**Subject: Microprocessor prosthetic knee with shin**

Hello,

We run a group of prosthetic clinics. Many of our above-knee amputees are heavy or unsure on their feet, and they fall when a simple knee gives way. We need a microprocessor prosthetic knee, complete with its shin. It need not drive the leg. It must resist bending while the wearer stands on it, free the leg for the swing, and judge each step by itself. We expect to fit 1,500 a year.

The wearer may weigh 150 kg. The knee must take a static proof load of 5 kN, and pass a cyclic test on ISO 10328 load lines before release. It must hold 100 N m against bending from straight to 55 degrees, for stairs and slopes, and bend at least 110 degrees for kneeling. If the battery or the electronics fail, it must stiffen against bending.

One charge must last 24 hours. A wearer with weak hands must be able to recharge it overnight, within 10 hours. Protection is IP22.

Complete with shin, it may weigh 1.5 kg and be 550 mm tall, 110 mm wide and 140 mm deep when straight. Our clinics must be able to shorten it by 50 mm; they cut and clamp 34 mm tube.

Our socket adapters fit a male pyramid 16 mm across its top, with faces undercut by 14 degrees, on a dome of 25 mm radius. Our feet carry the same pyramid, which the lower end has to grip.

The maker will be a precision-engineering contractor. It has no carbon-fibre lay-up and no spark erosion.

Regards,
Head of technical purchasing

**Design reasoning**

## What the leg has to bear

A 150 kg wearer puts 1,500 N on the leg. With that load 120 mm ahead of the ankle, the lower end sees 1,500 × 0.12 = 180 N m. The proof load is 5 kN, and the brake must hold 100 N m to 55 degrees. I assume a swing of 350 degrees/s.

## Braking without driving

| Option, at 100 N m | Size | Verdict |
|---|---|---|
| Geared motor as brake | a 0.2 N m motor needs 500:1, so it turns at 29,000 rpm in the swing | too fast, and drags |
| Gas cylinder, 10 bar | 4,850 N needs a 79 mm bore | fills the shin, and springs back |
| Rotary oil vane, 130 bar, radii 10 and 25 mm | 100,000 / (13 × 262) = 29 mm long | holds at every angle, but its straight edges need special seals and it takes the head's room |
| Oil cylinder on a crank | 25 mm bore | chosen: round, bought seals |

The crank sets the pressure. It is 30 mm long, with the damper's lower pivot 178 mm below the knee. The lever is 29.4 mm when straight and 20.6 mm at 55 degrees, so 100 N m needs 3.4 and 4.85 kN. On 491 mm² of piston the latter is 99 bar. A 20 mm crank would need 155 bar. A 40 mm crank needs 12 mm more stroke, and so 12 mm more chamber and 12 mm more rod between the same pins.

The relief valve opens at about 130 bar, or 6.4 kN. That gives 131 N m at 55 degrees and 101 at 65. The price comes later: 47 N m remain at 80 degrees, and none at dead centre, near 92.

## Two directions, two valves

Each chamber drains through its own rotary valve and refills through its own check valve, so bending and straightening are set separately. A sprung piston under the chamber takes the oil that the rod displaces: 78.5 mm² × 33.4 mm = 2.6 cm³.

Oil reaches each spool through two opposite 2.5 mm ports. From one side only, 130 bar would press it over with 64 N. At a friction of 0.1 and 3 mm radius that is 0.019 N m, most of the gearmotor's rated 0.03 N m. The motors turn 600 degrees/s, so the full 115 degrees take 0.2 s.

If the cell drops out, a 0.47 F capacitor shuts the flexion valve. From 3.6 to 3.0 V it gives 0.9 J; the motor needs about 3.6 V × 0.5 A × 0.2 s = 0.4 J. Below about 3.3 V the capacitor holds too little, so the processor must shut the valve before the cell runs that low. Pull-up resistors shut the valve if the processor dies.

## Carrying the load past an open back

The head's lever and the damper need an open back, which leaves the frame a narrow waist. A frame milled from aluminium starts as a 10 kg billet. Carbon is ruled out by the maker. Moulded PA6-GF30 gives the shape, but is weak at the waist, so I bond a 2 mm aluminium plate inside each flank, from the knee bearing to the closed calf.

Just below the waist's narrowest point the plates have 76 mm². At moduli of 71 and 6 GPa they count as 900 mm² of nylon, beside roughly 340 mm² of wall, and take nearly three quarters of a central load. If they took all 5 kN at their 17 mm waist, they would have 5,000 / (2 × 17 × 2) = 74 MPa.

## The joint and its stops

A hollow 14 mm axle is locked in the head and runs in two needle bearings. With the proof load central, each carries 2.5 kN on a 9 mm arm; the bored section has 158 mm³, so 142 MPa. At the relief pressure it is 182 MPa.

A milled bridge, the stop bar, holds both bearing inserts square. The head's nose lands on it in extension, after squeezing two rubber bumpers flush. A pad on its foot stops bending at 124 degrees.

The damper pins are 8 mm with a 4.5 mm bore: 3,200 / 34 = 94 MPa of shear.

## Pyramid to foot

The socket adapter's screws pull on the pyramid's undercut faces, so its shank is screwed into the head by an M22 × 1 thread and pinned against turning.

Below, the damper's yoke stands on the metal deck of a clamp sleeve, and the tube ends under that deck. The damper's lower end thus bears on metal, and not on a nylon seat. The receiver's gauged waist, 28.6 × 19 mm, has 180,000 / 1,850 = 97 MPa.

## Pieces and how they are made

At 1,500 a year moulds pay for the shaped plastics; the metal pieces are machined from stock, except the coiled springs.

| Pieces | Material | Process | What it asks of the shape |
|---|---|---|---|
| Frame | PA6-GF30 | moulded, bored, painted | inside opens upward for one long core |
| Side plates | 7075-T6 | milled from sheet | one flat outline, same left and right |
| Covers, electronics carrier | PA6, PA6-GF30, PC-ABS | moulded | draft; shut-off edges lean 3 or 5 degrees |
| Head, stop bar, yoke, cylinder | 7075-T6 | milled, drilled | corner radii; straight galleries with plugs |
| Gland, piston, foot, receiver, clamp sleeve | 7075-T6 | turned | reliefs behind threads that meet a shoulder |
| Axle, pins, valve sleeves, spools | stainless 420 | turned, hardened, ground | valve ports drilled round |
| Pyramid | stainless 420 | turned, milled, hardened | radius at the root of each face |
| Piston rod | 42CrMo4 | turned, ground, chromed | plain running surface |
| Bumpers, flexion stop, grommet | TPU | moulded | simple two-plate moulds |

Bearings, lined bushes, seals, balls, gearmotors, cell and coil are bought.

## Sensing, power and leads

A magnet in the axle's end screw faces an angle chip. Strain gauges above the foot give load and ankle moment, and the main board has an inertial unit. One 2,600 mAh cell at a mean 0.1 A lasts 26 hours. A coil behind a plate on the calf charges it at 0.38 A: 6.8 hours, plus the slower end of the charge. The wearer only has to bring a magnetic charger near.

No wire crosses the knee axis. The valve leads flex in a loop beside the damper; the tube's lead has a plug and a slack loop.

## Order of building, and service

1. Bond the side plates and clamp sleeve into the frame; fit the charging plate and electronics.
2. Lower in the filled damper and screw down its yoke.
3. Fit the bridge, inserts, head and axle; pin the rod to the head.
4. Fit the angle board, caps and top cover.
5. Join the tube's plug, push the tube in and tighten one clamp screw.

Clinics handle the tube, its plug and clamp screw, and the pyramid screws. The bridge is bonded in above the damper, so changing a damper is factory work.

## Check against the brief

- **150 kg, 5 kN proof:** axle and plates calculated for a central load; the stress in the frame's nylon at 5 kN is to be worked out, and the whole leg, with side bending, to be tested.
- **Cyclic test:** missed by the estimate, and the main risk. Estimated peaks at the lower corners of the open back, the neck ribs and the yoke screw holes are 25 to 38 MPa, at or above the nylon's fatigue strength of 25 to 35. That predicts cracks: the frame must be thickened there until the peaks stay clearly below 25 MPa, which adds weight. How thick is to be worked out, and the thicker frame is then to be tested.
- **100 N m to 55 degrees:** 131 N m calculated at the worst angle; the shut valve's leakage is to be tested. It fades beyond 65; past dead centre the extension valve has to brake.
- **Bending 110 degrees:** met, 124.
- **Free swing, judging each step:** not shown. Valves and sensors are drawn; the open valve's drag at 350 degrees/s is to be worked out and the control software written, then both tested on wearers.
- **Stiffens on failure:** to be tested for a lost cell or dead processor; past dead centre the shut flexion valve can't brake. The wearer sits or kneels by then, and a later dead centre needs a longer damper: may stiffening end near 90 degrees? Missed for a broken valve motor, driver or lead: the valve stays where it is and the knee can only warn. It needs a second valve in series, held open by current and shut by a spring at any such fault; its room and drain on the cell are to be worked out. Past dead centre a shut valve also blocks straightening: at 124 degrees it takes 6.4 kN × 18.5 mm = 118 N m to open the relief valve, which would trap a kneeling wearer. A throttled by-pass round both shut valves, pushed open by hand and closed by a spring, must let the wearer straighten the leg.
- **24 hours:** 26 calculated without the spring-shut valve, which may draw at most 8 mA on average. That would use up the whole reserve of a new cell, and one aged to 80% gives 2,080 / 100 = 21 hours: missed. A larger cell is needed; to be tested with this valve and an aged cell.
- **Recharge in 10 hours:** to be worked out for the larger cell, as 0.38 A puts back at most 3,800 mAh in that time; then to be tested.
- **IP22:** missed against fingers, which can reach the moving lever; to be tested against drips. The back is open; the board's lid opens downward and the neck has drains. A soft bellows must close the back and still fold at 124 degrees.
- **1.5 kg:** the working budget is 1.15 kg, but the pieces add up to an estimated 1.3 kg. Within the limit so far, with 0.2 kg left for the thicker frame, the spring-shut valve, the by-pass, the bellows and the larger cell; to be weighed.
- **550 × 110 × 140 mm:** met, about 500 × 98 × 121.
- **Shortening by 50 mm:** met; the scale on the tube covers 125 mm.
- **Pyramids and 34 mm tube:** met; 16 mm across, 14 degrees, dome radius 25 mm, a receiver for the same pyramid below, and a 34 mm tube.
- **1,500 a year:** the processes suit it, and no piece needs carbon lay-up or spark erosion.

The model below still lacks the spring-shut valve, the by-pass, the thicker frame, the bellows and the larger cell. All five hold up its release.

design.py (build123d, millimetres) builds the pieces and their assembly, and ends with product, the parts list, where each made piece names the folder of its shop programs. Its other words: bodies: what moves as one, the first standing still; joins: how the copies of a body hold; joints: a tree, each at 0 in the pose drawn; holds_by: the pair that keeps a setting, or hand, or load; stops: copies that meet at the end of a range; loops: pins that close a linkage; springs: their two ends; order: each copy with the way it comes from, and how far; show: about six seconds of the product at work; stands: false if it is held, hung or bolted down; mounted: what a wall, door or bench holds; part_of: the larger machine; carries: the load of its use; yearly: how many are made in a year; spec: the ratings, loads, sizes and flows of such a product; drives: what moves each axis; harnesses: wires and cables with their ends, holds and runs, cut to length. Part 1 of 4:

FILE: design.py
"""Microprocessor prosthetic knee with its sensor tube. x points rearward, y along the knee axis, z up the tube."""
import functools
import math
from bisect import bisect
from itertools import accumulate
from typing import NamedTuple

from build123d import *


SIDES = (-1, 1)
UP, DOWN, AFT, FORE = (0, 0, 1), (0, 0, -1), (1, 0, 0), (-1, 0, 0)
PITCH = {1.6: 0.35, 2: 0.4, 2.5: 0.45, 3: 0.5, 4: 0.7, 5: 0.8, 6: 1, 8: 1.25}  # ISO coarse threads
FINE = 1  # pitch of the M10, M22 and M27 threads
RELIEF, STUD_RELIEF = (1.4, 1.5), (1.7, 2)  # thread reliefs: how much under the diameter, and how wide
LEAD = 0.4  # lead-in chamfer
RUN, PRESS, BOND, PIN_BOND = 0.02, 0.03, 0.1, 0.05  # on the diameter: running play, interference, room for adhesive, and for it between metals
DRAFT, SHUT_OFF, LONG_SHUT_OFF = 0.6, 5, 3  # lean of moulded walls, and of the edges along which cavity and core shut on each other


class Drilling(NamedTuple):
    """A drilled hole, `depth` deep to the drill's tip, and tapped `thread` deep if it has a `tap`; `sink` is its countersink's diameter."""
    at: tuple
    along: tuple
    d: float
    depth: float
    tap: float = 0
    thread: float = 0
    sink: float = 0


def tapped(at, along, size, thread, depth=None):
    core = round(size - PITCH[size] + 0.01, 1) if size > 3 else round(size - PITCH[size], 2)
    return Drilling(tuple(at), tuple(along), core, depth or round(thread + 2 * PITCH[size] + 0.3 * core, 1), size, thread)


def sin(degrees):
    return math.sin(math.radians(degrees))


def cos(degrees):
    return math.cos(math.radians(degrees))


def tan(degrees):
    return math.tan(math.radians(degrees))


# ---- Linkage
KNEE_Z, FLEXION = 459, 124
CRANK, CRANK_RISE = 30, 5  # knee axis to rod pin, and its angle above level
PIVOT_X, PIVOT_Z = 10, KNEE_Z - 178  # lower damper pivot
CRANK_X, CRANK_Z = CRANK * cos(CRANK_RISE), CRANK * sin(CRANK_RISE)
DAMPER_L = math.hypot(CRANK_X - PIVOT_X, KNEE_Z + CRANK_Z - PIVOT_Z)
LEAN = math.degrees(math.asin((CRANK_X - PIVOT_X) / DAMPER_L))
STROKE = DAMPER_L - math.hypot(PIVOT_X, KNEE_Z - PIVOT_Z) + CRANK
PIN_D, PIN_BORE, PIN_L, PIN_GRIP = 8, 4.5, 33, 28.2  # both damper pins, and the width over their forks
CLIP_GROOVE, CLIP_SLOT, CLIP_T = 7.6, 0.9, 0.8  # DIN 471 8 x 0.8

NECK_Z, RIM_Z, CALF_Z = 158.5, 485, 337
FLOOR_T, RIM_R = 5, 1.2
# z, front x, x of the widest line, half width, fullness | crease x | centre x, rear x and fullness of the calf | height of the crease
SKIN = [
    (NECK_Z, -21, 0, 21, 2, 11, 0, 21, 2, 0),
    (162, -24.5, 0, 24.5, 2, 13, 0, 24.5, 2, 0),
    (168, -27.3, 0, 27, 2, 14.5, 0, 27, 2, 0),
    (177, -28.8, 0, 28.3, 2, 15.5, -1, 29.5, 2.1, 0.2),
    (200, -30.8, 3, 30, 2.15, 16.5, -8, 33.5, 2.6, 0.5),
    (230, -32.4, 10, 31.8, 2.25, 19.5, -14, 44, 3.5, 0.7),
    (260, -33.8, 20, 34.4, 2.33, 25, -20, 56.5, 4.2, 1.1),
    (295, -36.2, 28, 37.7, 2.4, 26.5, -30, 65.5, 5.1, 1.3),
    (335, -39.4, 24, 39.2, 2.45, 20.5, -45, 71, 6, 1.3),
    (370, -41.8, 11, 39.7, 2.22, 11, -55, 74, 6.2, 1.2),
    (405, -44.4, -1, 40.2, 2.04, -1.5, -65, 77, 6.2, 0.7),
    (421, -47.2, -5, 41.6, 2, -5.5, -70, 78, 6.4, 0.4),
    (436, -50, -8, 43, 2, -8, -70, 79, 7, 0),
    (RIM_Z + 3, -50.2, -8, 43, 2, -8, -70, 80, 7.5, 0),
]
ROOM = [  # the inside, which opens upward all the way: 2.6 mm of wall at the neck, 2 in the calf, 3 at the lower corners of the open back, 4.5 in the cheeks before the side plates are sunk into them
    (NECK_Z + FLOOR_T, -22.7, 0, 22.7, 2, 12.3, 0, 22.7, 2, 0),
    (168, -24.7, 0, 24.5, 2, 13.4, 0, 24.4, 2, 0),
    (177, -26.3, 0, 26, 2, 14.5, -1, 27, 2.1, 0),
    (200, -28.1, 3, 27.7, 2.15, 16, -8, 30.7, 2.6, 0),
    (230, -29.8, 10, 29.5, 2.25, 19.5, -14, 41.2, 3.5, 0),
    (260, -31.6, 20, 32.4, 2.33, 25, -20, 54.4, 4.2, 0),
    (295, -34.2, 28, 35.7, 2.4, 26.5, -30, 63.5, 5.1, 0),
    (335, -37.4, 24, 37.2, 2.45, 20.5, -45, 68.7, 5.2, 0),
    (370, -39.8, 11, 37.6, 2.22, 11, -55, 71.7, 6.2, 0),
    (405, -42.4, -1, 38, 2.04, -1.5, -65, 74.7, 6.5, 0),
    (421, -45.1, -5, 38.2, 2.1, -5.5, -70, 75.7, 6.8, 0),
    (436, -47.5, -8, 38.4, 2.14, -8, -70, 76.7, 7.2, 0),
    (RIM_Z + 6, -48.1, -8, 39, 2.14, -8, -70, 77.7, 7.5, 0),
]
CREASE_RUNOUT = 14
BOW_STEPS = (10,) * 9 + (6, 3, 1.5)  # shares of a section between its apex and the crease
# the open back, in side view: round the cheek, into the waist and out to the calf
OPENING = [(-8, RIM_Z), (5, 482.5), (14, 477), (20, 470), (22.5, 461), (21.3, 451), (18, 442), (12.5, 431), (10, 420), (12.5, 410), (20.5, 397.5), (41.5, 366), (53.5, 349), (60.5, 340), (67, CALF_Z)]
CHEEK_Y = 42.5  # flat seat of each insert
# A side plate inside each flank takes the knee's load from the cheek insert, and carries it past the open back to the closed calf
SIDE_T, SIDE_SEAT_Y, SIDE_LEAN = 2, 40.2, 2  # its thickness; its flat seat at the knee axis, and the seat's lean, which is also its draft
SIDE_EYE, SIDE_TIP = ((1, 0), 15), ((8.5, -120), 4)  # centres, from the knee axis, and radii of its outline
SIDE_WAIST, SIDE_BLEND = ((41, -38), 32), 8  # it keeps within the edge of the open back
SIDE_PLAY, SIDE_SEAT_DEPTH, SIDE_SEAT_FLANK = 0.2, 3, 40  # the seat's sloping front flank leads the plate in and clocks it
SIDE_SEAT_END, SIDE_SEAT_REAR = ((10, -146), 2), 26  # it runs out in the spar below the plate's tip, and widens all the way to the rim
SPAR_AT, SPAR_L = (SIDE_TIP[0][0], 36.3, 424), 150  # a shallow spar beds each plate where the wall falls away from its seat, and runs out below its tip
SPAR_W, SPAR_H, SPAR_FLANK = 21, 3, 22  # its section, whose base lies within the wall
RIB_T, NECK_RIB_T, NECK_T, NECK_TOP = 1.5, 1.9, 2, 200  # ribs tie a full socket to the wall, and the clamp sleeve is bonded over all of it
NECK_RIBS = (0, 22, 44, 82, 114, 136, 158, 180, 202, 224, 246, 278, 316, 338)  # close together fore and aft, where the tube bears
BAND_RIBS, DRAIN_D, DRAIN_AT, DRAIN_TILT = (22, 82, 278, 338), 1.6, (20.2, 0, NECK_Z), 17  # four ribs, beside and behind the tube, rise to the clamp band; each gap between ribs has a drain
ROOT_R, YOKE_PAD_R = 1.1, 0.8  # inside corners of the ribs, socket, floor and shelf, and those of the low pads
SOCKET_ROOT_R = 2.2  # the front ribs pull on the socket at toe-off, and flare into it
SHELF_ROUND, SHELF_END_X = (-5, 37.8), -21  # centre x and radius of the edge of the shelf under the stop bar
YOKE_SCREW_AT, YOKE_SCREW_SWEEP, YOKE_SCREW_DIP = (25.5, 30.8, 235), 15, 5
YOKE_PAD_T, YOKE_PAD_W = 3.3, 13

# ---- Covers
CAP_R, CAP_Y, CAP_STEP, CAP_LAND = 17.4, 49, 0.4, (15.2, 17, 0.3)  # a low land frames the disc: its radius, tail and scoop
CAP_LEVELS = [(37, 17.7, 27.2, 0), (40, 17.6, 26.7, 0), (43, CAP_R, 25.4, 0), (45.5, 17, 23.2, 0.8), (47.5, 16.3, 20.3, 1), (CAP_Y - CAP_STEP, 15.7, 17.9, 0.4)]  # y, radius, tail, scoop beside the tail
CAP_TIP_R = 5.5
CAP_BEAD, CAP_BARBS, CAP_BARB_W, CAP_MOUTH = 0.3, (0, 115, -115), 7, 25  # three barbs snap behind the insert's flange, whose slope lets them off again
CAP_SKIRT, CAP_SLOT, CAP_SLOT_Y = 0.7, 1.1, 46.6  # slots behind and beside each barb leave it on a tongue that gives to a thumb
CAP_PEG_D, CAP_PEG_X, CAP_PEG_Y, CAP_NOTCH = 2.4, -22.5, 38, (5, 44)  # a peg keys the cap to the frame; width and top of the notch for a blade
DISC_D, DISC_T, DISC_HOLE, DISC_GAP = 28, 1.2, 1.8, 0.3
# z, front x, shoulder, flank, tip and root of the horn (x, y), rear x; the rear edge clears a socket adapter that is tilted 7 degrees forward
COVER = [
    (RIM_Z, -48.8, (-43.8, 19.6), (-31, 34.3), (-17.8, 38.6), (-27.5, 22), -35.5),
    (RIM_Z + 3.5, -47.8, (-42.9, 19.2), (-31, 32.9), (-21.3, 36), (-29, 21.5), -36.2),
    (RIM_Z + 6.5, -45.8, (-41.5, 18), (-32, 29.6), (-25.6, 32), (-31.4, 19.5), -37.2),
    (RIM_Z + 8.1, -44, (-40.9, 15), (-34.9, 24), (-30.6, 25.8), (-34, 16), -38.2),
    (RIM_Z + 8.7, -42.6, (-40.7, 11), (-37.6, 17.4), (-35, 18.4), (-36.8, 11.4), -39.2),
]
COVER_ROOM = [
    (RIM_Z - 1, -47.2, (-42.3, 19), (-30.6, 32.7), (-20.8, 36.4), (-29, 22), -36.8),
    (RIM_Z + 2.8, -46.3, (-41.6, 18.4), (-31.2, 31.1), (-24, 33.8), (-30.6, 21), -37.5),
    (RIM_Z + 5.4, -44.7, (-40.7, 17), (-32.7, 27.4), (-28, 29.5), (-33, 18.5), -38.4),
    (RIM_Z + 6.7, -43.3, (-40.2, 14.5), (-34.6, 23), (-31.2, 24.6), (-34.9, 15.6), -39.1),
]
COVER_TABS, COVER_TAB_R, COVER_TAB_DROP = (140, 180, 220), 39.8, 4  # they locate the cover inside the rim
PORT_X, PORT_Z, PORT_TILT = 49.1, 242, 23  # centre of the charging plate on the calf
PORT_D, PORT_SCREWS, PORT_EAR_R, PORT_H, PORT_SCREW_H, PORT_T, PORT_FACE_D, PORT_DIMPLE_D = 40, 36, 5.5, 5, 4.4, 1.4, 28, 3
COIL_D, COIL_BORE, COIL_T, FERRITE_T = 25, 9, 1.2, 0.6
MAGNET_D, MAGNET_T, HOLDING_MAGNET = 6, 2, (8, 3)
COIL_LEAD_Y, COIL_LEAD_HOLE = 9, 7  # the hole under the plate passes the coil's JST GH plug

# ---- Knee head, about the knee axis
HEAD_W, BARREL_R, BARREL_AT, HUB_R = 51.8, 25, (-6, -7), 10  # without its axle it lifts out between the inserts; the barrel stays under a tilted socket adapter
LUG_R, LUG_REACH = 10.5, 33
LUG_AT = (LUG_REACH * cos(CRANK_RISE), LUG_REACH * sin(CRANK_RISE))
LUG_WELL, LUG_WELL_FROM, LEVER_HOLE = 17.5, 18.5, (10, (15.2, 1.3))  # wells for the circlips, drawn out to lighten the lever
FORK_W, FORK_X, HEAD_WEB, HEAD_BLEND = 13, 19, 27, 5.5
NOSE_POCKET, NOSE_POCKET_R = (-20, 9, 27, 4.5), 3.2  # x, length, width and depth; the nose bears near the ends of the bar
HEAD_POCKETS = [((-11.5, 10.6), 9.5), ((-2, 12.9), 6), ((5.5, 10.3), 6)]  # centre and diameter of the holes that lighten each side
DOME_R, DOME_AT, DOME_TILT, DOME_BLEND = 25, (-8, 0, 4), 5, 4.1  # dome of the modular pyramid adapter
PYRAMID_FLATS, PYRAMID_D, PYRAMID_TOP, PYRAMID_FACE, PYRAMID_SLOPE = 16, 17.3, 36, 7, 14  # modular male pyramid, from the dome's centre
PYRAMID_ROOT_R, PYRAMID_HOLE, PYRAMID_SHANK_D, PYRAMID_SEAT, PYRAMID_HOLLOW = 3.1, (5, 6), 22, 6.5, (18, 23)  # the hollow's diameter and tip
# The socket adapter's screws pull on the pyramid, so its shank is an M22 x 1 thread. It is screwed in to the quarter turn at which it lies most nearly flush with the dome
PYRAMID_END, PYRAMID_TAPPED, PYRAMID_LEAD = 11, 9.5, 0.7  # where the shank and the head's thread end, and the thread's chamfer
PYRAMID_RIM = math.sqrt(DOME_R**2 - (PYRAMID_SHANK_D / 2) ** 2)
LOCK_PIN, LOCK_PIN_Z, LOCK_PIN_X = (4, 30), 12.5, -15  # it squares the faces and carries the wearer's twist
LOCK_SLOT_W, LOCK_SLOT_TOP = LOCK_PIN[0] + PIN_BOND, 15  # it lies in either of two slots across the shank's end, clear of their roots
SHIELD_X, SHIELD_T, SHIELD_SCREW, SHIELD_SEAT = -26, 1.5, (8.5, 10.5), 1.6
# The stop bar is a bridge: its ears hold both cheek inserts square, its bar ends extension, and its foot stands on the frame's shelf and backs the flexion stop
STOP_X, STOP_Z, STOP_ROUND, STOP_WALL, STOP_EAR_R, STOP_FILLET = (-26, -18), (-5, 3), (-8, 37.3), 5.5, 14.5, 5.2
STOP_HEEL_X, STOP_KNEE_X, STOP_MOUTH_Y, STOP_WINDOW = -23, -28, 27.5, (9, (-19, -15))
STOP_SEAT_R, STOP_CORNER_R = 5, 10  # a gusset hangs each end of the bar from the top of its ear; the bar meets gusset and ear in these radii
STOP_FOOT_HOLES = [(10.5, -38, 0), (8.5, -37, 10.8), (8.5, -37, -10.8)]  # diameter, x and y
PAD_W, PAD_H, PAD_T, PAD_CRADLE_R, PAD_SCREW_Y, PAD_SEAT = 44, 12, 4, 11, 17.3, 1.4  # flexion stop; thicker pads on the same screws give 116 and 108 degrees
PAD_X, PAD_Z = LUG_REACH * cos(CRANK_RISE - FLEXION) - LUG_R - PAD_T, LUG_REACH * sin(CRANK_RISE - FLEXION)  # its back, ahead of the lugs at full flexion
STOP_FOOT_Z = (PAD_Z - PAD_H / 2, PAD_Z + PAD_H / 2)
BUMPER_D, BUMPER_BORE, BUMPER_H, BUMPER_PROUD, BUMPER_AT = 7, 4.5, 3.2, 0.7, (-21.5, 19)  # once they are squeezed flush, the nose bears on the bridge
BUMPER_Z = STOP_Z[1]
NOSE_Z = BUMPER_Z + BUMPER_PROUD
AXLE_D, AXLE_L, AXLE_THREAD, AXLE_THREAD_L, AXLE_FLAT, AXLE_FLAT_W = 14, 81.8, 10, 13, 6.6, 8
AXLE_GROUND = AXLE_D - 0.01
AXLE_RECESS_D, AXLE_RECESS, AXLE_RECESS_RAMP = 11.2, (4.5, 29), 2  # it is bored out inside the hub, from beside the set screw to each thread
AXLE_LOCK_RISE, AXLE_LOCK_R = 42, 23  # set screw on the axle's flat
WASHER_D, WASHER_T = 24, 1
INSERT_D, INSERT_FLANGE, INSERT_Y0, INSERT_LIP, INSERT_Y1 = 24, 27, 27, (39.3, 40.2), 44.5
INSERT_CATCH = INSERT_Y1 - 0.8
END_SCREW_D, END_SCREW_T, END_WASHER_T = 17, 1.2, 0.5
CUP_PRESS = 0.04  # R7 seats in light metal
KNEE_BEARING = (14, 20, 12, 2, 19, 1)  # HK1412: bore, outside, width, needle, needles, cup wall
ANGLE_BOARD_D, ANGLE_BOARD_T, ANGLE_SCREW_R, ANGLE_LEAD_X = 26, 0.8, 10.6, -15.5

# ---- Damper; z runs from the lower pivot to the rod pin
# It is filled foot up, under vacuum, with VG 15 oil. An M3 draw screw through the foot holds the reservoir piston back until the fill screw is tight, and so shuts the charge in.
BORE, ROD_D, BARREL_D, END_THREAD, END_THREAD_L, END_RUNOUT = 25, 10, 30, 27, 7.5, 1.6
CYLINDER_Z0, RESERVOIR_ROOF, CHAMBER_FLOOR, GLAND_Z, CYLINDER_Z1 = 13.5, 44, 48, 96.5, 110
BLOCK_W, BLOCK_X0, BLOCK_STEP_X, BLOCK_X1, BLOCK_Z0, BLOCK_STEP_Z, BLOCK_Z1 = 32, 14, 32.5, 43, 36, 60.5, 67
BLOCK_TAPER_X, BLOCK_END_W = 33.5, 26
VALVE_X, VALVE_Y, CHECK_X, DRAIN_X, RISER_X, RISER_R = 25, 8.5, 36, 31, 15, 3.5
RETURN_Z, FEED_Z, SPILL_Z, SPILL_X = 42, 50, 56.5, 16  # galleries at reservoir pressure, at chamber pressure, and from the riser to its relief valve
TOP_PORT_Z, TOP_PORT_H, TOP_PORT_D, TOP_PORT_OUT = 93.5, 3, 16, 9.4  # crescent from the rod side to the riser
SLEEVE_D, SLEEVE_Z0, SLEEVE_Z1, SPOOL_D, SPOOL_HEAD_D, SPOOL_Z1, SPOOL_RING_Z, SPOOL_SCREW_Z, VALVE_WELL_D = 10, 45, 57.5, 6, 9.6, 65, 55, 62, 12.6
SLEEVE_GROOVE, SPOOL_Z0 = (SPOOL_D + 2, FEED_Z - 2, 4), SLEEVE_Z0 + 0.5
SLEEVE_RING, SLEEVE_RING_Z, VALVE_MOUTH_D = (8, 1), 54, 11  # an O-ring shuts the feed groove off from the air; a 30 degree mouth leads it into the bore
SLEEVE_RING_GROOVE = (SLEEVE_D - 1.6, SLEEVE_RING_Z - 0.7, 1.4)
SLEEVE_FLATS = (8.4, 1.5)  # across and high: a twin mandrel presses both sleeves in by them, with their ports fore and aft
VALVE_PORT, VALVE_TURN = 2.5, 115  # the ports meter the swing and close at 50 degrees; the notches meter the stance and close at 105
NOTCH_W, NOTCH_FLOOR_R, NOTCH_OFFSET, NOTCH_OFFSET_ANGLE, NOTCH_ARC, NOTCH_SAW = 0.4, 2.45, 0.9, -125, (-72, -20), 20  # at 50 degrees a second, 15 to 100 N m take 18 degrees of the spool
SPOOL_GROOVES = [(SPOOL_D - 1.7, SPOOL_RING_Z - 0.7, 1.4), (SPOOL_D - 0.4, SLEEVE_Z1 - 1, 1)]  # for the O-ring, and for the grinding wheel
SPOOL_WASHER = (3.2, 5.4, 0.5)  # passes the reservoir's thrust on the spool to the motor plate
SPOOL_TOP = BLOCK_Z1 - SPOOL_WASHER[2] - 0.1
HOME_PIN, HOME_PIN_R, HOME_PIN_ANGLE, HOME_PIN_SUNK = (1, 4), 3.5, 153 - VALVE_TURN, 2.4  # it meets a motor screw when the valve is shut: the encoder's zero
CHECK_BALL, CHECK_SEAT_D, CHECK_SEAT_Z, RELIEF_BALL, RELIEF_BALL_X = 4, 3, 45, 3, 20.3
RELIEF_VALVES = [(FEED_Z, 1.6, BORE / 2 - 1.5), (SPILL_Z, 2.5, SPILL_X - 0.5)]  # height, seat and its inner end: the piston side opens at 130 bar (6.4 kN), the rod side at 53 bar (2.2 kN)
PLUG, CHECK_SCREW, RELIEF_SCREW = 4, 6, 5  # set screws as long as they are thick
FILL_RING = (4.2, 8, 1)  # DIN 7603 A 4 x 8
CHECK_SPRING = dict(wire=0.35, outer=3.7, active_coils=5, free_length=7.3)  # opens at 0.5 bar, and keeps the ball out of the feed gallery's mouth in a fast swing
RELIEF_SPRING = dict(wire=0.7, outer=3.7, active_coils=14, free_length=20.8)  # 26 N on the ball
RESERVOIR_SPRING = dict(wire=2.3, outer=18.4, active_coils=4, free_length=31)  # 2.8 to 4.6 bar, which refills the chambers in a fast swing
PISTON_Z, PISTON_H, STUD, STUD_L = 83.5, 10, 8, (11, 12)
ROD_FLATS = (9, 4)  # across and long: a spanner holds the rod here, where it never enters the wiper
SEAL_GROOVE, GUIDE_GROOVE = (20.1, 6.4, 2.2), (22, 1.2, 4)  # root diameter, start and width on the piston; the seal crosses no port
ORING_ROOT, ORING_SLOT = 22.6, 2  # for O-rings 22 x 1.5
FLOAT_Z, FLOAT_H, FLOAT_RING, FLOAT_POCKET, SPRING_POCKET_D = 30, 7, 4.5, 5.5, 19
FLOAT_BOSS, DRAW_THREAD, DRAW_DEPTHS = (8, 4), 3, (3.5, 4.5)  # without oil the boss stands on the roof, and the O-ring stays 1.8 short of the return gallery
GLAND_Z1, GLAND_BOSS_D, GLAND_FLANGE_T, GLAND_RING_Z = 117, 20, 2, 98.7
RETAINER, ROD_SEAL, ROD_BUSH, WIPER = (20, 2), (18, 5.2), (12, 8), (16, 3)  # diameter and depth of their seats in the gland
WIPER_Z, WIPER_LIP_D = 113, 14  # a lip closes the wiper's groove
FOOT_R, FOOT_W, FOOT_SHOULDER, FOOT_FLOOR, FOOT_POCKET_D, FOOT_STEM_D, FOOT_BUSH = 8, 14, 8.5, 12.5, 20.5, 22, (10, 15, 5.5)
FOOT_TOP = CYLINDER_Z0 + END_THREAD_L - 1.5
LOCK_RING_D, LOCK_RING_FLATS, LOCK_RING_T = 32, 30, 3  # locks the foot with its eye square to the valve block
EYE_R, EYE_W, EYE_L, EYE_SEAT = 8, 12, 27, 10  # H7 for a lined bush, which has 67 MPa at relief pressure and bears 250
PLATE_T, PLATE_X, PLATE_W, PLATE_R, PLATE_SCREWS, PLATE_CLEARANCE = 1.5, (18.8, 32.5), 30, 2, (21.3, 29.7), (1.8, 2.4)
MOTOR_W, MOTOR_T, MOTOR_GEARS, MOTOR_CAN, MOTOR_L, MOTOR_SCREWS, SHAFT_D, SHAFT_FLAT, SHAFT_L = 12, 10, 9, 15, 32, 9, 3, 1, 10  # N20
MOTOR_PILOT, SNUG = 4, 0.01  # reamed seats centre each motor and its shaft; the plate floats on the spools until its screws are tightened
SPOOL_BORE, SPOOL_SOCKET = (3.3, FEED_Z + 2), (SHAFT_D + SNUG, BLOCK_Z1 + PLATE_T - SHAFT_L - 0.8)  # diameter and floor
HOOD_W, HOOD_T, HOOD_R, HOOD_Z0, HOOD_Z1 = 34.9, 1.3, 3, 57, 114.5
HOOD_TOP_X, HOOD_X1, HOOD_KNEE_Z = 34.5, 49.5, 85  # its sloping back
HOOD_EDGE_R, HOOD_ROOT_R = 1, 0.7  # round its top, outside and inside
HOOD_MOUTH, HOOD_FRONT_X, HOOD_SCREW, HOOD_EYE_D = (12, 107), -13, (18.3, 61), GLAND_BOSS_D + 1

# ---- Yoke and tube clamp
# The yoke stands on the sleeve's deck, and the deck on the tube, so the damper's force passes from metal to metal; the frame's two screws steady the yoke and key the sleeve.
YOKE_R, YOKE_W, YOKE_X, YOKE_SOLE_T, YOKE_FILLET = 7, 58, (-2, 15), 6, 5.2
YOKE_BAR_AT, YOKE_BAR, FORK_GAP = (23.5, 235.7), (11, 9.5), FOOT_W + 2.2
YOKE_WINDOWS = [(8, (9.2, 268.5)), (8, (8.6, 258)), (8, (8, 247.5)), (6, (11, 236.5))]  # diameter and centre; they lighten the legs
SOCKET_D, SOCKET_FLANGE, SOCKET_TOP, SLIT_W = 36.4, (40, 1.5), 221, 2
DECK_SCREW_R, DECK_SCREWS = 11.2, (0, 80, -80)
GROMMET_D, GROMMET_FLANGE, GROMMET_HOLE, GROMMET_AT = 5, (8, 1), 1.3, (-9, 0)  # the grommet closes the deck against drips and holds the shin lead
CROSS_CUT_X, SLIT_TOP, SLIT_END_Z, SLIT_END_D = -4, 216.5, 208, 8  # a cut under the deck frees the slit wall; the slit ends in a round hole under the band
BAND_D, BAND_Z, BAND_H, BAND_SCREW_X, BAND_LUG_X, BAND_LUG_W, BAND_SPOT_D = 41, 204, 12, 23, 28, 20, 9

TUBE_D, TUBE_WALL, TUBE_Z0, TUBE_Z1 = 34, 2, 28.2, 218  # 34 mm modular prosthetic tube, turned to h8
TICKS, TICK_PITCH, TICK_DEPTHS, TICK_D = 26, 5, (0.16, 0.08, 0.08, 0.08, 0.08), 2  # the scale by which it is cut, on the far side, where walking doesn't bend it
RECEIVER_ENDS, RECEIVER_BULGE_R, RECEIVER_H = (38.5, 41), 32, 26.5  # modular four-screw pyramid receiver
RECEIVER_MOUTH, RECEIVER_ROOM, RECEIVER_ROOM_H, RECEIVER_BORE = 35, 28, (19, 25), 19
WAIST_D, WAIST_FILLET = 28.6, 3.5  # the gauges sit in the waist, which the tube doesn't touch; 180 N m at the ankle is 97 MPa there
SPIGOT_D, SPIGOT_Z, SPIGOT_TOP, SPIGOT_BORE = 30.4, 40, 77, ((26, 45), 27.6)  # pressed with retaining compound to the end of a bored seat; its wall thins toward the top
SET_SCREW_Z, SET_SCREW_R, SET_SCREW_SINK = 11.5, 21.6, 11
GAUGE, GAUGE_Z, GAUGE_PITCH, GAUGE_PAD_X, LOAD_BOARD_D, LOAD_BOARD_T = (7, 9, 0.3), 33.5, 1.5, 9.5, 29, 1

# ---- Electronics carrier
CARRIER_Z, CARRIER_W, CARRIER_T = (258, 413), 40, 1.2
BOARD_X, BOARD_Z, BOARD_W, BOARD_H, BOARD_T = -31, 383, 38, 62, 1
BOARD_SCREWS = [(0, -19), (-14.5, 26.5), (14.5, 26.5)]
BOARD_SOCKETS = {"J1": (4.1, -27.9), "J2": (13.3, -27.9), "J3": (-15.2, 17.9), "J4": (15.2, 17.9), "J5": (-13.3, -27.9), "J6": (-9, 19), "J7": (-4.5, -27.9)}
LID_T, LID_H, LID_DISH, LID_DISH_Y, LID_WINDOW, UPRIGHT_SOCKETS = 1, 5.5, (12, 15), 4.5, (5, 9.4), ("J3", "J4", "J6")
LID_ROOT_R, LID_SEAT_R = 0.5, 0.2  # its inside corners, and those round the screws' heads
CELL_D, CELL_L, CELL_AT, CELL_TILT, CRADLES = 18.5, 68, (-20.5, 0, 258), 4, (266, 292, 318)
SOUNDER_AT, SOUND_HOLE = (-12.2, -12.4), 3
RESERVE, RESERVE_AT = (21, 14, 3.2), (1.5, -5.5)  # the reserve capacitor, on the back of the main board
SADDLE, SADDLE_AT, BLOCK_SADDLE_Z = (8, 5, 3), (31, 386), 62  # cable tie saddles: on the frame at y and z, within reach through its open back, and on the valve block
BUZZ_D, BUZZ_T, BUZZ_X, BUZZ_Z = 10, 2.7, -35.6, 338  # vibration motor

# ---- Places
KNEE = Pos(0, 0, KNEE_Z)
DOME = Pos(DOME_AT) * Rot(0, DOME_TILT, 0)
DAMPER = Pos(PIVOT_X, 0, PIVOT_Z) * Rot(0, LEAN, 0)
ROD_PIN, LOWER_PIN = KNEE * Pos(CRANK_X, 0, CRANK_Z), Pos(PIVOT_X, 0, PIVOT_Z)
PORT = Plane((PORT_X, 0, PORT_Z), (0, 1, 0), (cos(PORT_TILT), 0, -sin(PORT_TILT))).location
BOARD = Plane((BOARD_X, 0, BOARD_Z), (0, 1, 0), AFT).location
LID_END = Plane((0, -BOARD_H / 2 - LID_T, BOARD_T), z_dir=(0, cos(SHUT_OFF), -sin(SHUT_OFF)))  # the board lid's open end
AXLE_LOCK = Rot(0, -AXLE_LOCK_RISE, 0)
CELL = Pos(CELL_AT) * Rot(0, -CELL_TILT, 0)
OUTWARD = {-1: Rot(90, 0, 0), 1: Rot(-90, 0, 0)}  # turns z toward that side
SIDE_SEATS = {s: KNEE * Pos(0, s * SIDE_SEAT_Y, 0) * Rot(90 - s * SIDE_LEAN, 0, 0) for s in SIDES}


def point(place, *at):
    return tuple((place * Pos(*at)).position)


def way(place, *along):
    return tuple((place * Pos(*along)).position - place.position)


def in_hole(hole, sunk=0):
    """The place of a screw or plug in a drilling, its origin `sunk` below the mouth."""
    return Plane(Vector(hole.at) + Vector(hole.along) * sunk, z_dir=-Vector(hole.along)).location


def tip(d):
    """Length of a 118 degree drill point."""
    return d / 2 / tan(59)


def ball_height(ball, hole):
    """How far a ball's centre stands from the edge of the hole that it lies in."""
    return math.sqrt(ball**2 - hole**2) / 2


# ---- Drillings
YOKE_WAYS = {s: Vector(-sin(YOKE_SCREW_SWEEP), -s * cos(YOKE_SCREW_SWEEP), tan(YOKE_SCREW_DIP)).normalized() for s in SIDES}
YOKE_SEATS = {s: Vector(YOKE_SCREW_AT[0], s * YOKE_SCREW_AT[1], YOKE_SCREW_AT[2]) for s in SIDES}
YOKE_PADS = {s: Plane(YOKE_SEATS[s] + YOKE_WAYS[s] * YOKE_PAD_T, UP, (-YOKE_WAYS[s].X, -YOKE_WAYS[s].Y, 0)) for s in SIDES}
FRAME_AXLE_BORE = Drilling((0, -CHEEK_Y, KNEE_Z), (0, 1, 0), INSERT_D, 2 * CAP_Y)  # both cheeks in line
FRAME_YOKE_HOLES = [Drilling(tuple(YOKE_SEATS[s]), tuple(YOKE_WAYS[s]), 6.4, 7.5) for s in SIDES]
FRAME_PORT_HOLES = [Drilling(point(PORT, 0, s * PORT_SCREWS / 2, 2), way(PORT, *DOWN), 4, 9) for s in SIDES]
FRAME_LEAD_HOLES = [Drilling(point(PORT, COIL_LEAD_Y, 0, 1), way(PORT, *DOWN), COIL_LEAD_HOLE, 8), Drilling((ANGLE_LEAD_X, -CHEEK_Y, KNEE_Z), (0, 1, 0), 3.5, 8)]
FRAME_PEG_HOLES = [Drilling((CAP_PEG_X, s * CHEEK_Y, KNEE_Z), (0, -s, 0), CAP_PEG_D + 0.2, 8.5) for s in SIDES]
FRAME_KEY_HOLE = Drilling((BAND_SCREW_X, 30, BAND_Z + BAND_H / 2), (0, -1, 0), 7, 11)  # a key reaches the clamp screw through the far flank
FRAME_DRAINS = [Drilling(point(place, 0, 0, 0), way(place, *UP), DRAIN_D, 6.2)
                for place in (Rot(0, 0, (a + b) / 2) * Pos(DRAIN_AT) * Rot(0, DRAIN_TILT, 0) for a, b in zip(NECK_RIBS, (*NECK_RIBS[1:], 360)))]
YOKE_HOLES = [tapped(YOKE_PADS[s].origin, YOKE_WAYS[s], 6, 11) for s in SIDES]
SOLE_HOLES = [tapped((DECK_SCREW_R * cos(a), DECK_SCREW_R * sin(a), SOCKET_TOP), UP, 4, 8.2) for a in DECK_SCREWS]
DECK_HOLES = [Drilling((*at[:2], SOCKET_TOP), DOWN, d, 5) for at, d in (*((hole.at, 4.5) for hole in SOLE_HOLES), (GROMMET_AT, GROMMET_D))]
BAND_HOLES = [Drilling((BAND_SCREW_X, BAND_LUG_W / 2, BAND_H / 2), (0, -1, 0), 5.5, (BAND_LUG_W + SLIT_W) / 2), tapped((BAND_SCREW_X, -BAND_LUG_W / 2, BAND_H / 2), (0, 1, 0), 5, 11)]
RECEIVER_HOLES = [tapped(point(place, 1.5, 0, 0), way(place, *FORE), 8, 12.5)._replace(sink=SET_SCREW_SINK)
                  for place in (Rot(0, 0, a) * Pos(SET_SCREW_R, 0, SET_SCREW_Z) * Rot(0, PYRAMID_SLOPE, 0) for a in range(0, 360, 90))]
SHIELD_HOLES = [tapped((SHIELD_X, s * SHIELD_SCREW[0], SHIELD_SCREW[1]), AFT, 2, 4.2) for s in SIDES]
AXLE_LOCK_HOLE = tapped(point(AXLE_LOCK, AXLE_LOCK_R, 0, 0), way(AXLE_LOCK, *FORE), 5, AXLE_LOCK_R - AXLE_D / 2 + 2.2)
LOCK_PIN_HOLE = Drilling((LOCK_PIN_X - 4.5, 0, LOCK_PIN_Z), AFT, LOCK_PIN[0] + PIN_BOND, LOCK_PIN[1] + 6.5)
HEAD_PIN_HOLE = LOCK_PIN_HOLE._replace(at=point(DOME, *LOCK_PIN_HOLE.at), along=way(DOME, *AFT))
PAD_HOLES = [tapped((PAD_X, s * PAD_SCREW_Y, PAD_Z), FORE, 2.5, 5.5) for s in SIDES]
STOP_LEAD_HOLE = Drilling((ANGLE_LEAD_X, -STOP_ROUND[1], 0), (0, 1, 0), 3, 13)
INSERT_HOLES = [tapped((0, s * ANGLE_SCREW_R, INSERT_Y1), DOWN, 1.6, 2.9) for s in SIDES]
END_SCREW_HOLES = [Drilling((s * 6, 0, END_SCREW_T), DOWN, 1.5, END_SCREW_T + 0.8) for s in SIDES]  # for a pin spanner
GLAND_HOLES = [Drilling((0, s * 12.3, CYLINDER_Z1 + GLAND_FLANGE_T), DOWN, 2.5, 1.5) for s in SIDES]  # for a pin spanner
PISTON_HOLES = [Drilling((0, s * 7.3, 0), UP, 3, 5) for s in SIDES]  # for a pin spanner
FOOT_VENT = Drilling((0, 0, FOOT_FLOOR), DOWN, DRAW_THREAD + 0.4, FOOT_FLOOR + FOOT_R + 2)  # also passes the draw screw
EYE_HOLE = tapped((0, 0, -EYE_L), UP, STUD, STUD_L[1] + 2)
SLEEVE_PORTS = Drilling((SLEEVE_D / 2, 0, FEED_Z), FORE, VALVE_PORT, SLEEVE_D + 2)
SPOOL_HOLES = [Drilling((SPOOL_D / 2, 0, FEED_Z), FORE, VALVE_PORT, SPOOL_D + 2), tapped((0, -SPOOL_HEAD_D / 2, SPOOL_SCREW_Z), (0, 1, 0), 2, 4.6, 5.8)]
HOME_PIN_HOLE = Drilling((HOME_PIN_R * cos(HOME_PIN_ANGLE), HOME_PIN_R * sin(HOME_PIN_ANGLE), SPOOL_Z1), DOWN, HOME_PIN[0] + PIN_BOND, HOME_PIN_SUNK + 0.4)
# Each chamber feeds its own valve and is refilled by its own check valve; the return galleries lead to the reservoir.
GALLERIES = [tapped(at, along, PLUG, PLUG + 4.5, depth) for at, along, depth in (
    ((BLOCK_X1, -VALVE_Y, FEED_Z), FORE, BLOCK_X1 - 5),  # piston side to flexion valve
    ((BLOCK_X1, VALVE_Y, FEED_Z), FORE, BLOCK_X1 - RISER_X + 1.4),  # riser to extension valve
    ((BLOCK_X1, -VALVE_Y, RETURN_Z), FORE, BLOCK_X1 - 5),  # flexion valve to reservoir
    ((BLOCK_X1, VALVE_Y, RETURN_Z), FORE, BLOCK_X1 - VALVE_X + 1),  # from the extension valve
    ((DRAIN_X, BLOCK_W / 2, RETURN_Z), (0, -1, 0), BLOCK_W / 2 + VALVE_Y + 1.4),  # joins the two returns
    ((RISER_X, VALVE_Y, BLOCK_Z0), UP, 38.5),  # riser, lower half
    ((RISER_X, VALVE_Y, CYLINDER_Z1), DOWN, 38.5),  # riser, upper half
    ((SPILL_X, BLOCK_W / 2, SPILL_Z), (0, -1, 0), BLOCK_W / 2 + 2.5),  # riser to its relief valve
)]
FILL_HOLE = tapped((DRAIN_X, 0, BLOCK_Z0), UP, PLUG, PLUG + 4.5, SPILL_Z - BLOCK_Z0)  # also drains both relief valves
VALVE_DRAINS = [Drilling((VALVE_X, s * VALVE_Y, SLEEVE_Z0), DOWN, 5, 6) for s in SIDES]
CHECK_HOLES = [tapped((CHECK_X, s * VALVE_Y, BLOCK_STEP_Z), DOWN, CHECK_SCREW, CHECK_SCREW + 1.6, BLOCK_STEP_Z - CHECK_SEAT_Z + tip(CHECK_SEAT_D)) for s in SIDES]
CHECK_SEATS = [Drilling(h.at, DOWN, CHECK_SEAT_D, BLOCK_STEP_Z - RETURN_Z + 0.7) for h in CHECK_HOLES]
RELIEF_HOLES = [tapped((BLOCK_X1, 0, z), FORE, RELIEF_SCREW, RELIEF_SCREW + 2, BLOCK_X1 - RELIEF_BALL_X + ball_height(RELIEF_BALL, seat) + tip(seat)) for z, seat, _ in RELIEF_VALVES]
RELIEF_SEATS = [Drilling((RELIEF_BALL_X, 0, z), FORE, seat, RELIEF_BALL_X - end) for z, seat, end in RELIEF_VALVES]
PLATE_HOLES = [tapped((x, 0, BLOCK_Z1), DOWN, 2, 3.6) for x in PLATE_SCREWS]
HOOD_HOLES = [tapped((HOOD_SCREW[0], s * BLOCK_W / 2, HOOD_SCREW[1]), (0, -s, 0), 2.5, 4.5) for s in SIDES]
HOOD_SIDE_HOLES = [Drilling((HOOD_SCREW[0], s * HOOD_W / 2, HOOD_SCREW[1]), (0, -s, 0), 2.9, 4) for s in SIDES]

CHECK_BALL_Z = CHECK_SEAT_Z + ball_height(CHECK_BALL, CHECK_SEAT_D)
CHECK_SPRING_Z = CHECK_BALL_Z + ball_height(CHECK_BALL, CHECK_SPRING["outer"] - 2 * CHECK_SPRING["wire"])
RELIEF_SPRING_X = RELIEF_BALL_X + ball_height(RELIEF_BALL, RELIEF_SPRING["outer"] - 2 * RELIEF_SPRING["wire"])
CHECK_SPRING["fitted_length"] = round(BLOCK_STEP_Z - CHECK_SCREW - CHECK_SPRING_Z, 2)
RELIEF_SPRING["fitted_length"] = round(BLOCK_X1 - RELIEF_SCREW - RELIEF_SPRING_X, 2)
RESERVOIR_SPRING["fitted_length"] = FLOAT_Z + FLOAT_POCKET - FOOT_FLOOR


# ---- Sketches and features that several pieces share
def outline(*corners, plane=Plane.XZ):
    """A closed sketch through corners; a third number reaches that corner by an arc of this radius."""
    with BuildSketch(plane) as sketch:
        with BuildLine():
            for a, b in zip(corners, corners[1:] + corners[:1]):
                if len(b) == 3:
                    RadiusArc(a[:2], b[:2], b[2])
                else:
                    Line(a[:2], b)
        make_face()
    return sketch.sketch


def belt(*wheels):
    """The face inside a belt round wheels (centre, radius), which are listed anticlockwise; a corner is a wheel of no radius."""
    runs = []
    for (a, ra), (b, rb) in zip(wheels, wheels[1:] + wheels[:1]):
        line = Vector(b) - Vector(a)
        out = line.normalized().rotate(Axis.Z, -math.degrees(math.acos((ra - rb) / line.length)))
        runs.append((Vector(a) + out * ra, Vector(b) + out * rb))
    with BuildSketch() as sketch:
        with BuildLine():
            for (a, b), (c, _) in zip(runs, runs[1:] + runs[:1]):
                Line(a, b)
                if b != c:
                    TangentArc(b, c, tangent=b - a)
        make_face()
    return sketch.sketch


def groove(outer, root, start, width):
    """The four corners of a turned groove, from diameters."""
    return (outer / 2, start), (root / 2, start), (root / 2, start + width), (outer / 2, start + width)


def relief(d, shoulder, side, size=RELIEF):
    """The corners of a thread's relief, below (-1) or above (1) its shoulder."""
    corners = groove(d, d - size[0], min(shoulder, shoulder + side * size[1]), size[1])
    return corners[:3] if side < 0 else corners[1:]


def rod(d, z0, z1, at=(0, 0)):
    return Solid.make_cylinder(d / 2, z1 - z0, Plane((*at, z0)))


def drafted(d, z0, z1, draft=DRAFT):
    """A cone of diameter d at z0, which widens by the draft toward z1."""
    return Solid.make_cone(d / 2, d / 2 + abs(z1 - z0) * tan(draft), abs(z1 - z0), Plane((0, 0, z0), (0, 1, 0), (0, 0, z1 - z0)))


def cross_rod(d, y0, y1, at=(0, 0)):
    """A cylinder along y through the point (x, z)."""
    return Solid.make_cylinder(d / 2, abs(y1 - y0), Plane((at[0], min(y0, y1), at[1]), DOWN, (0, 1, 0)))


def block(x, y, z):
    """A box between three pairs of bounds."""
    return Solid.make_box(*(abs(b - a) for a, b in (x, y, z)), Plane((min(x), min(y), min(z))))


def drilled(hole):
    """The room that a drilling leaves; its thread is plain, at the major diameter."""
    r, over = hole.d / 2, 0.6
    mouth = [(hole.tap / 2, over), (hole.tap / 2, -hole.thread), (r, -hole.thread)] if hole.tap else [(r, over)]
    if hole.sink:
        mouth[:1] = [(hole.sink / 2 + over, over), (mouth[0][0], mouth[0][0] - hole.sink / 2)]
    return in_hole(hole) * Solid.revolve(outline((0, over), *mouth, (r, tip(hole.d) - hole.depth), (0, -hole.depth)).face(), 360, Axis.Z)


def drill(*holes):
    add([drilled(hole) for hole in holes], mode=Mode.SUBTRACT)


def flats(across, z0, z1):
    add([block((-across, across), (s * across / 2, s * across), (z0, z1)) for s in SIDES], mode=Mode.SUBTRACT)


def rib(top, height, length, thick=RIB_T, draft=DRAFT):
    """A rib along x from the origin, with draft all round."""
    lean = height * tan(draft)
    return Solid.make_wedge(length, height, thick + 2 * lean, lean, lean, length - lean, thick + lean, Plane((0, thick / 2 + lean, top - height), AFT, (0, -1, 0)))

def make_ring(bore, outside, height):
    with BuildPart() as ring:
        with BuildSketch():
            Circle(outside / 2)
            Circle(bore / 2, mode=Mode.SUBTRACT)
        extrude(amount=height)
    return ring.part


# ---- The frame's skin
def even(rows, count):
    """Rows at even steps, on curves that pass through the given ones and never overshoot them."""
    steps = [math.hypot(b[0] - a[0], b[1] - a[1]) for a, b in zip(rows, rows[1:])]
    rates = [[(v - u) / h for u, v in zip(a, b)] for a, b, h in zip(rows, rows[1:], steps)]
    slopes = [rates[0], *([2 * p * q / (p + q) if p * q > 0 else 0 for p, q in zip(a, b)] for a, b in zip(rates, rates[1:])), rates[-1]]
    starts, out = [0, *accumulate(steps)], []
    for i in range(count):
        s = i * starts[-1] / (count - 1)
        k = min(bisect(starts, s), len(steps)) - 1
        t, h = (s - starts[k]) / steps[k], steps[k]
        out.append([(1 + 2 * t) * (1 - t) ** 2 * a + t * (1 - t) ** 2 * h * p + t * t * (3 - 2 * t) * b + t * t * (t - 1) * h * q for a, b, p, q in zip(rows[k], rows[k + 1], slopes[k], slopes[k + 1])])
    return out


def bow(z, apex, centre, power, crease_x, crease_y, ridge):
    """Points of a superellipse from its apex to the crease, where it flares by `ridge`."""
    def width(x):
        return max(1 - abs((x - centre) / (apex - centre)) ** power, 0) ** (1 / power)

    xs = [apex + (crease_x - apex) * (k / 300) ** power for k in range(301)]
    fine = [Vector(x, crease_y * width(x) / width(crease_x) + ridge * max(1 - abs(x - crease_x) / CREASE_RUNOUT, 0) ** 3, z) for x in xs]
    run = [0, *accumulate((b - a).length for a, b in zip(fine, fine[1:]))]
    spots = [(bisect(run, s := run[-1] * share / sum(BOW_STEPS)) - 1, s) for share in accumulate(BOW_STEPS[:-1])]
    return [fine[0], *(fine[i] + (fine[i + 1] - fine[i]) * ((s - run[i]) / (run[i + 1] - run[i])) for i, s in spots), fine[-1]]


def frame_section(row, inset=0):
    z, front, widest, half, full, crease, centre, rear, rear_full, ridge = row
    crease_y = (half - inset) * (1 - abs((crease - widest) / (front + inset - widest)) ** full) ** (1 / full)
    shin, calf = bow(z, front + inset, widest, full, crease, crease_y, ridge), bow(z, rear - inset, centre, rear_full, crease, crease_y, ridge)
    half = [*calf, *shin[-2::-1]]
    points, steps = [*half[1:], *(Vector(p.X, -p.Y, z) for p in half[-2::-1])], 2 * (BOW_STEPS + BOW_STEPS[::-1])
    return Wire([Edge.make_spline(points, periodic=True, parameters=[0, *accumulate(steps[1:] + steps[:1])])])


@functools.cache
def skin():
    return Solid.make_loft([frame_section(row) for row in even(SKIN, 56)])


@functools.cache
def room(inset=0):
    return Solid.make_loft([frame_section(row, inset) for row in even(ROOM, 48)])


@functools.cache
def opening():
    """All that lies above the rim and behind the cheeks."""
    with BuildPart() as cut:
        with BuildSketch(Plane.XZ):
            with BuildLine():
                Spline(OPENING, tangents=[(1, 0), (1, 0)], tangent_scalars=(1, 1))
                Polyline(OPENING[-1], (150, CALF_Z), (150, RIM_Z + 60), (-150, RIM_Z + 60), (-150, RIM_Z), OPENING[0])
            make_face()
        extrude(amount=100, both=True)
    return cut.part


@functools.cache
def frame_outside():
    with BuildPart() as body:
        add(skin())
        add(opening(), mode=Mode.SUBTRACT)
        flank = body.faces().filter_by(GeomType.BSPLINE)[0]
        fillet([e for f in body.faces() if f != flank for e in f.edges() if e in flank.edges() and e.center().Z > CALF_Z - 1], RIM_R)
        insert_seats = [KNEE * cross_rod(INSERT_FLANGE, s * CHEEK_Y, s * CAP_Y) for s in SIDES]
        screw_seats = [Solid.make_cone(5.4, 8.4, 3, Plane(YOKE_SEATS[s], z_dir=-YOKE_WAYS[s])) for s in SIDES]
        add(insert_seats + screw_seats, mode=Mode.SUBTRACT)
    return body.part


def shelf_edge(inset=0):
    return Pos(SHELF_ROUND[0], 0, 0) * drafted(2 * (SHELF_ROUND[1] - inset), KNEE_Z + STOP_FOOT_Z[0], NECK_TOP, -DRAFT)


def spars():
    """They grow out of the calf's wall, and run out in the side plates' seats."""
    with BuildPart() as pair:
        with BuildSketch(Plane(SPAR_AT)):
            Trapezoid(SPAR_W, SPAR_H, SPAR_FLANK, rotation=180, align=(Align.CENTER, Align.MAX))
        extrude(amount=SPAR_L, dir=(0, -sin(DRAFT), -cos(DRAFT)))
        mirror(about=Plane.XZ)
    return pair.part


def side_seats():
    """They follow the plates' front edges, and are open to the rim and the back."""
    (eye, eye_r), top = SIDE_EYE, ROOM[-1][0] - KNEE_Z - 2
    front = eye[0] - eye_r - SIDE_PLAY - top * tan(DRAFT)
    floor = belt((eye, eye_r + SIDE_PLAY), SIDE_SEAT_END, ((SIDE_SEAT_REAR, top), 0), ((front, top), 0))
    with BuildPart() as pair:
        extrude(SIDE_SEATS[1] * floor, amount=SIDE_SEAT_DEPTH, taper=-SIDE_SEAT_FLANK)
        mirror(about=Plane.XZ)
    return pair.part


@functools.cache
def frame_inside():
    """The frame's hollow with the side plates' seats, less the socket, ribs, spars, pads and the seat of the stop bar."""
    ramp = outline((4, 1), (4, -4.2), (-4, -4.2), (-21, 1), plane=Plane.YZ)  # takes a threaded insert of the charging plate
    with BuildPart() as ribs:
        add(drafted(SOCKET_D + BOND + 2 * NECK_T, NECK_TOP, NECK_Z))
        for angle in NECK_RIBS:
            top = BAND_Z if angle in BAND_RIBS else NECK_TOP
            add(Rot(0, 0, angle) * Pos((SOCKET_D + BOND) / 2, 0, 0) * rib(top, top - NECK_Z, 20, NECK_RIB_T))
        fillet([e for e in ribs.faces().filter_by(GeomType.CONE).edges() if e.center().X < 0 and e.length > SOCKET_D], SOCKET_ROOT_R)
        for s in SIDES:
            add(YOKE_PADS[s] * block((-30, 7), (-YOKE_PAD_W / 2, YOKE_PAD_W / 2), (0, 6)))
            extrude(PORT * Pos(0, s * PORT_SCREWS / 2, 0) * ramp, amount=4, both=True)
    with BuildPart() as seat:
        add(Pos(SHELF_END_X, 0, KNEE_Z) * Rot(0, 0, 180) * rib(STOP_FOOT_Z[1], 45, 40, 90))
        add(Pos(STOP_ROUND[0], 0, KNEE_Z) * drafted(2 * STOP_ROUND[1] + BOND, STOP_FOOT_Z[0], 0), mode=Mode.SUBTRACT)
        add(shelf_edge(), mode=Mode.SUBTRACT)
    with BuildPart() as hollow:
        add(room())
        add([ribs.part, seat.part], mode=Mode.SUBTRACT)
        fillet(hollow.edges().filter_by_position(Axis.Z, NECK_Z, NECK_TOP - 1), ROOT_R)
        fillet([e for e in hollow.edges().filter_by(GeomType.BSPLINE) if any((e.center() - pad.origin).length < YOKE_PAD_W for pad in YOKE_PADS.values())], YOKE_PAD_R)
        wall, shelf = hollow.faces().sort_by(SortBy.AREA)[-1], hollow.faces().filter_by(Axis.Z).sort_by(Axis.Z)[-2]
        fillet([e for e in wall.edges() if set(e.vertices()) & set(shelf.vertices())], ROOT_R)
        add(spars(), mode=Mode.SUBTRACT)
        add(side_seats())
    return hollow.part


def frame_neck_bore():
    with BuildPart() as bore:
        add(drafted(SOCKET_D + BOND, NECK_TOP, NECK_Z))
        add(rod(SOCKET_FLANGE[0] + 2 * BOND, NECK_Z - 50, NECK_Z + SOCKET_FLANGE[1]))
    return bore.part


def make_frame():
    with BuildPart() as frame:
        add(frame_outside())
        add(frame_inside(), mode=Mode.SUBTRACT)
        add(frame_neck_bore(), mode=Mode.SUBTRACT)
        drill(FRAME_AXLE_BORE, *FRAME_YOKE_HOLES, *FRAME_PORT_HOLES, *FRAME_LEAD_HOLES, *FRAME_PEG_HOLES, *FRAME_DRAINS, FRAME_KEY_HOLE)
    return frame.part


def make_side_plate():
    with BuildPart() as plate:
        with BuildSketch() as side:
            add(belt(SIDE_EYE, SIDE_TIP))
            with Locations(SIDE_WAIST[0]):
                Circle(SIDE_WAIST[1], mode=Mode.SUBTRACT)
            fillet(side.vertices().sort_by_distance((*SIDE_WAIST[0], 0))[:2], SIDE_BLEND)
            Circle((INSERT_D + BOND) / 2, mode=Mode.SUBTRACT)
        extrude(amount=SIDE_T / 2, both=True)
    return plate.part


# ---- Covers
def teardrop(z, radius, tail, scoop):
    """A circle drawn out toward -x into a round tip, its flanks hollowed by `scoop`."""
    rim = belt(((0, 0), radius), ((CAP_TIP_R - tail, 0), CAP_TIP_R)).face().outer_wire()
    points = []
    for angle in (0, 25, 50, 75, 100, 120, 135, 148, 159, 168, 175, 180):
        ray = Vector(cos(angle), sin(angle))
        hit = rim.distance_to_with_closest_points(Edge.make_line((0, 0), ray * 2 * tail))[1]
        points.append(hit - ray * scoop * max(1 - ((angle - 155) / 22) ** 2, 0) + Vector(0, 0, z))
    points += [Vector(p.X, -p.Y, z) for p in points[-2:0:-1]]
    steps = (7.7, 7.7, 7.7, 7.7, 6.2, 4.8, 4.4, 4.3, 4.2, 3.7, 2.5)
    return Wire([Edge.make_spline(points, periodic=True, parameters=[0, *accumulate(steps + steps[::-1])])])


def cap_outside():
    """About the knee axis z; its underside follows the cheek."""
    row = min(even(SKIN, 56), key=lambda r: abs(r[0] - KNEE_Z))
    cheek = Solid.extrude(Face(frame_section([-30, *row[1:]], -BOND)), (0, 0, 60))
    with BuildPart() as cap:
        add(Solid.make_loft([teardrop(*level) for level in CAP_LEVELS]))
        extrude(Face(teardrop(CAP_Y, *CAP_LAND)), amount=2 * CAP_STEP, dir=DOWN)
        add(rod(DISC_D + 2 * DISC_GAP, CAP_Y - DISC_T, CAP_Y), mode=Mode.SUBTRACT)
    return cap.part, OUTWARD[1] * cheek


def cap_sectors(shape):
    """The parts of a round shape that lie at the barbs."""
    return [Rot(0, 0, a + 180) * (shape & block((-CAP_R, -CAP_MOUTH / 2 + 2), (-CAP_BARB_W / 2, CAP_BARB_W / 2), (0, CAP_Y))) for a in CAP_BARBS]


def cap_windows():
    """They free the barbs from the mould, and widen toward the disc, which covers them."""
    lean = (CAP_Y - INSERT_CATCH) * tan(SHUT_OFF)
    with BuildPart() as window:
        with BuildSketch(Plane((INSERT_FLANGE / 2, 0, CAP_Y), AFT, DOWN)):
            Rectangle(CAP_BARB_W + 2 * lean, CAP_BARB_W + 2 * lean)
        extrude(amount=CAP_Y - INSERT_CATCH, taper=SHUT_OFF)
        add(Rot(0, 0, 180) * rod(INSERT_FLANGE + BOND, INSERT_CATCH, CAP_Y), mode=Mode.INTERSECT)
    return [Rot(0, 0, a) * window.part for a in CAP_BARBS]


def cap_notch():
    wide, top = CAP_NOTCH
    return Pos(CAP_R - 2.7, 0, 0) * rib(top, top - CHEEK_Y + 1, 5, wide, SHUT_OFF)


def cap_inside():
    bore = (INSERT_FLANGE + BOND) / 2
    point_r, slot = bore - CAP_BEAD - BOND / 2, bore + CAP_SKIRT
    bead = Solid.revolve(outline((bore + 0.35, INSERT_CATCH - 1.5), (point_r, INSERT_CATCH - 0.3), (point_r, INSERT_CATCH), (bore + 0.35, INSERT_CATCH)).face(), 360, Axis.Z)
    with BuildPart() as hollow:
        add([rod(2 * bore, 36, CAP_Y - 2), rod(CAP_MOUTH, 36, CAP_Y - DISC_T)])
        add(cap_sectors(bead), mode=Mode.SUBTRACT)
        revolve(outline((slot - 0.1, 36), (slot + CAP_SLOT + 0.1, 36), (slot + CAP_SLOT, CAP_SLOT_Y), (slot, CAP_SLOT_Y)), Axis.Z)
        for s in SIDES:
            slit = block((10, slot), (s * CAP_BARB_W / 2, s * (CAP_BARB_W / 2 + CAP_SLOT)), (36, CAP_SLOT_Y))
            add([Rot(0, 0, angle) * slit for angle in CAP_BARBS])
        add(cap_notch())
        extrude(outline((-10, 36), (-10, 46.2), (-17.6, 46.2), (-19.5, 45), (-19.9, 36)), amount=2.8, both=True)  # the tail covers the angle board's lead
    return hollow.part


def cap_peg():
    return Pos(CAP_PEG_X, 0, 0) * drafted(CAP_PEG_D, CAP_PEG_Y, CHEEK_Y)


def make_pivot_cap():
    body, cheek = cap_outside()
    with BuildPart() as cap:
        add(body)
        add(cheek, mode=Mode.SUBTRACT)
        add(cap_inside(), mode=Mode.SUBTRACT)
        add(cap_windows(), mode=Mode.SUBTRACT)
        add(cap_peg())
    return cap.part


def make_cap_disc():
    with BuildPart() as disc:
        add(make_ring(DISC_HOLE, DISC_D, DISC_T))
        chamfer(disc.edges().group_by(Axis.Z)[-1].sort_by(SortBy.RADIUS)[-1], 0.3)
    return disc.part


def crescent(rows):
    sections = []
    for z, front, *side, rear in rows:
        points = [(front, 0, z), *((x, -y, z) for x, y in side), (rear, 0, z), *((x, y, z) for x, y in side[::-1])]
        steps = (20, 19, 16, 19, 21)
        sections.append(Wire([Edge.make_spline([Vector(p) for p in points], periodic=True, parameters=[0, *accumulate(steps + steps[::-1])])]))
    return Solid.make_loft(sections)


def cover_tabs():
    nose = Pos(SKIN[-1][2], 0, RIM_Z)
    side = outline((COVER_TAB_R - 4.6, 7.2), (COVER_TAB_R - 4, -COVER_TAB_DROP), (COVER_TAB_R - 0.8, -COVER_TAB_DROP), (COVER_TAB_R - 0.1, -2.5), (COVER_TAB_R, 3), (COVER_TAB_R - 2.5, 6))
    tab = (Pos(0, -1, 0) * Solid.extrude(side.face(), (0, 2, 0))) & (Rot(180, 0, 0) * rib(COVER_TAB_DROP, 12, 50, 1))
    return [nose * Rot(0, 0, a) * tab for a in COVER_TABS]


def make_top_cover():
    with BuildPart() as cover:
        add(crescent(COVER))
        add(crescent(COVER_ROOM), mode=Mode.SUBTRACT)
        add(cover_tabs())
    return cover.part


def diamond(inset, top, blend):
    """The charging plate's rounded diamond, from deep in the calf up to `top`."""
    with BuildPart() as body:
        with BuildSketch(Plane.XY.offset(top)):
            for s in SIDES:
                add(belt(((0, 0), PORT_D / 2 - inset), ((0, s * PORT_SCREWS / 2), PORT_EAR_R - inset)))
        extrude(amount=-14, taper=-2)
        fillet(body.edges().group_by(Axis.Z)[-1], blend)
    return body.part


def port_outside():
    with BuildPart() as body:
        add(diamond(0, PORT_H, 1.8))
        add(rod(PORT_FACE_D, PORT_H - 0.3, PORT_H), mode=Mode.SUBTRACT)  # the charger's seat
        add(rod(PORT_DIMPLE_D, PORT_H - 0.45, PORT_H), mode=Mode.SUBTRACT)
        with Locations([(0, s * PORT_SCREWS / 2, PORT_SCREW_H) for s in SIDES]):
            CounterSinkHole(1.7, 3.36, 15, 90)
    return body.part
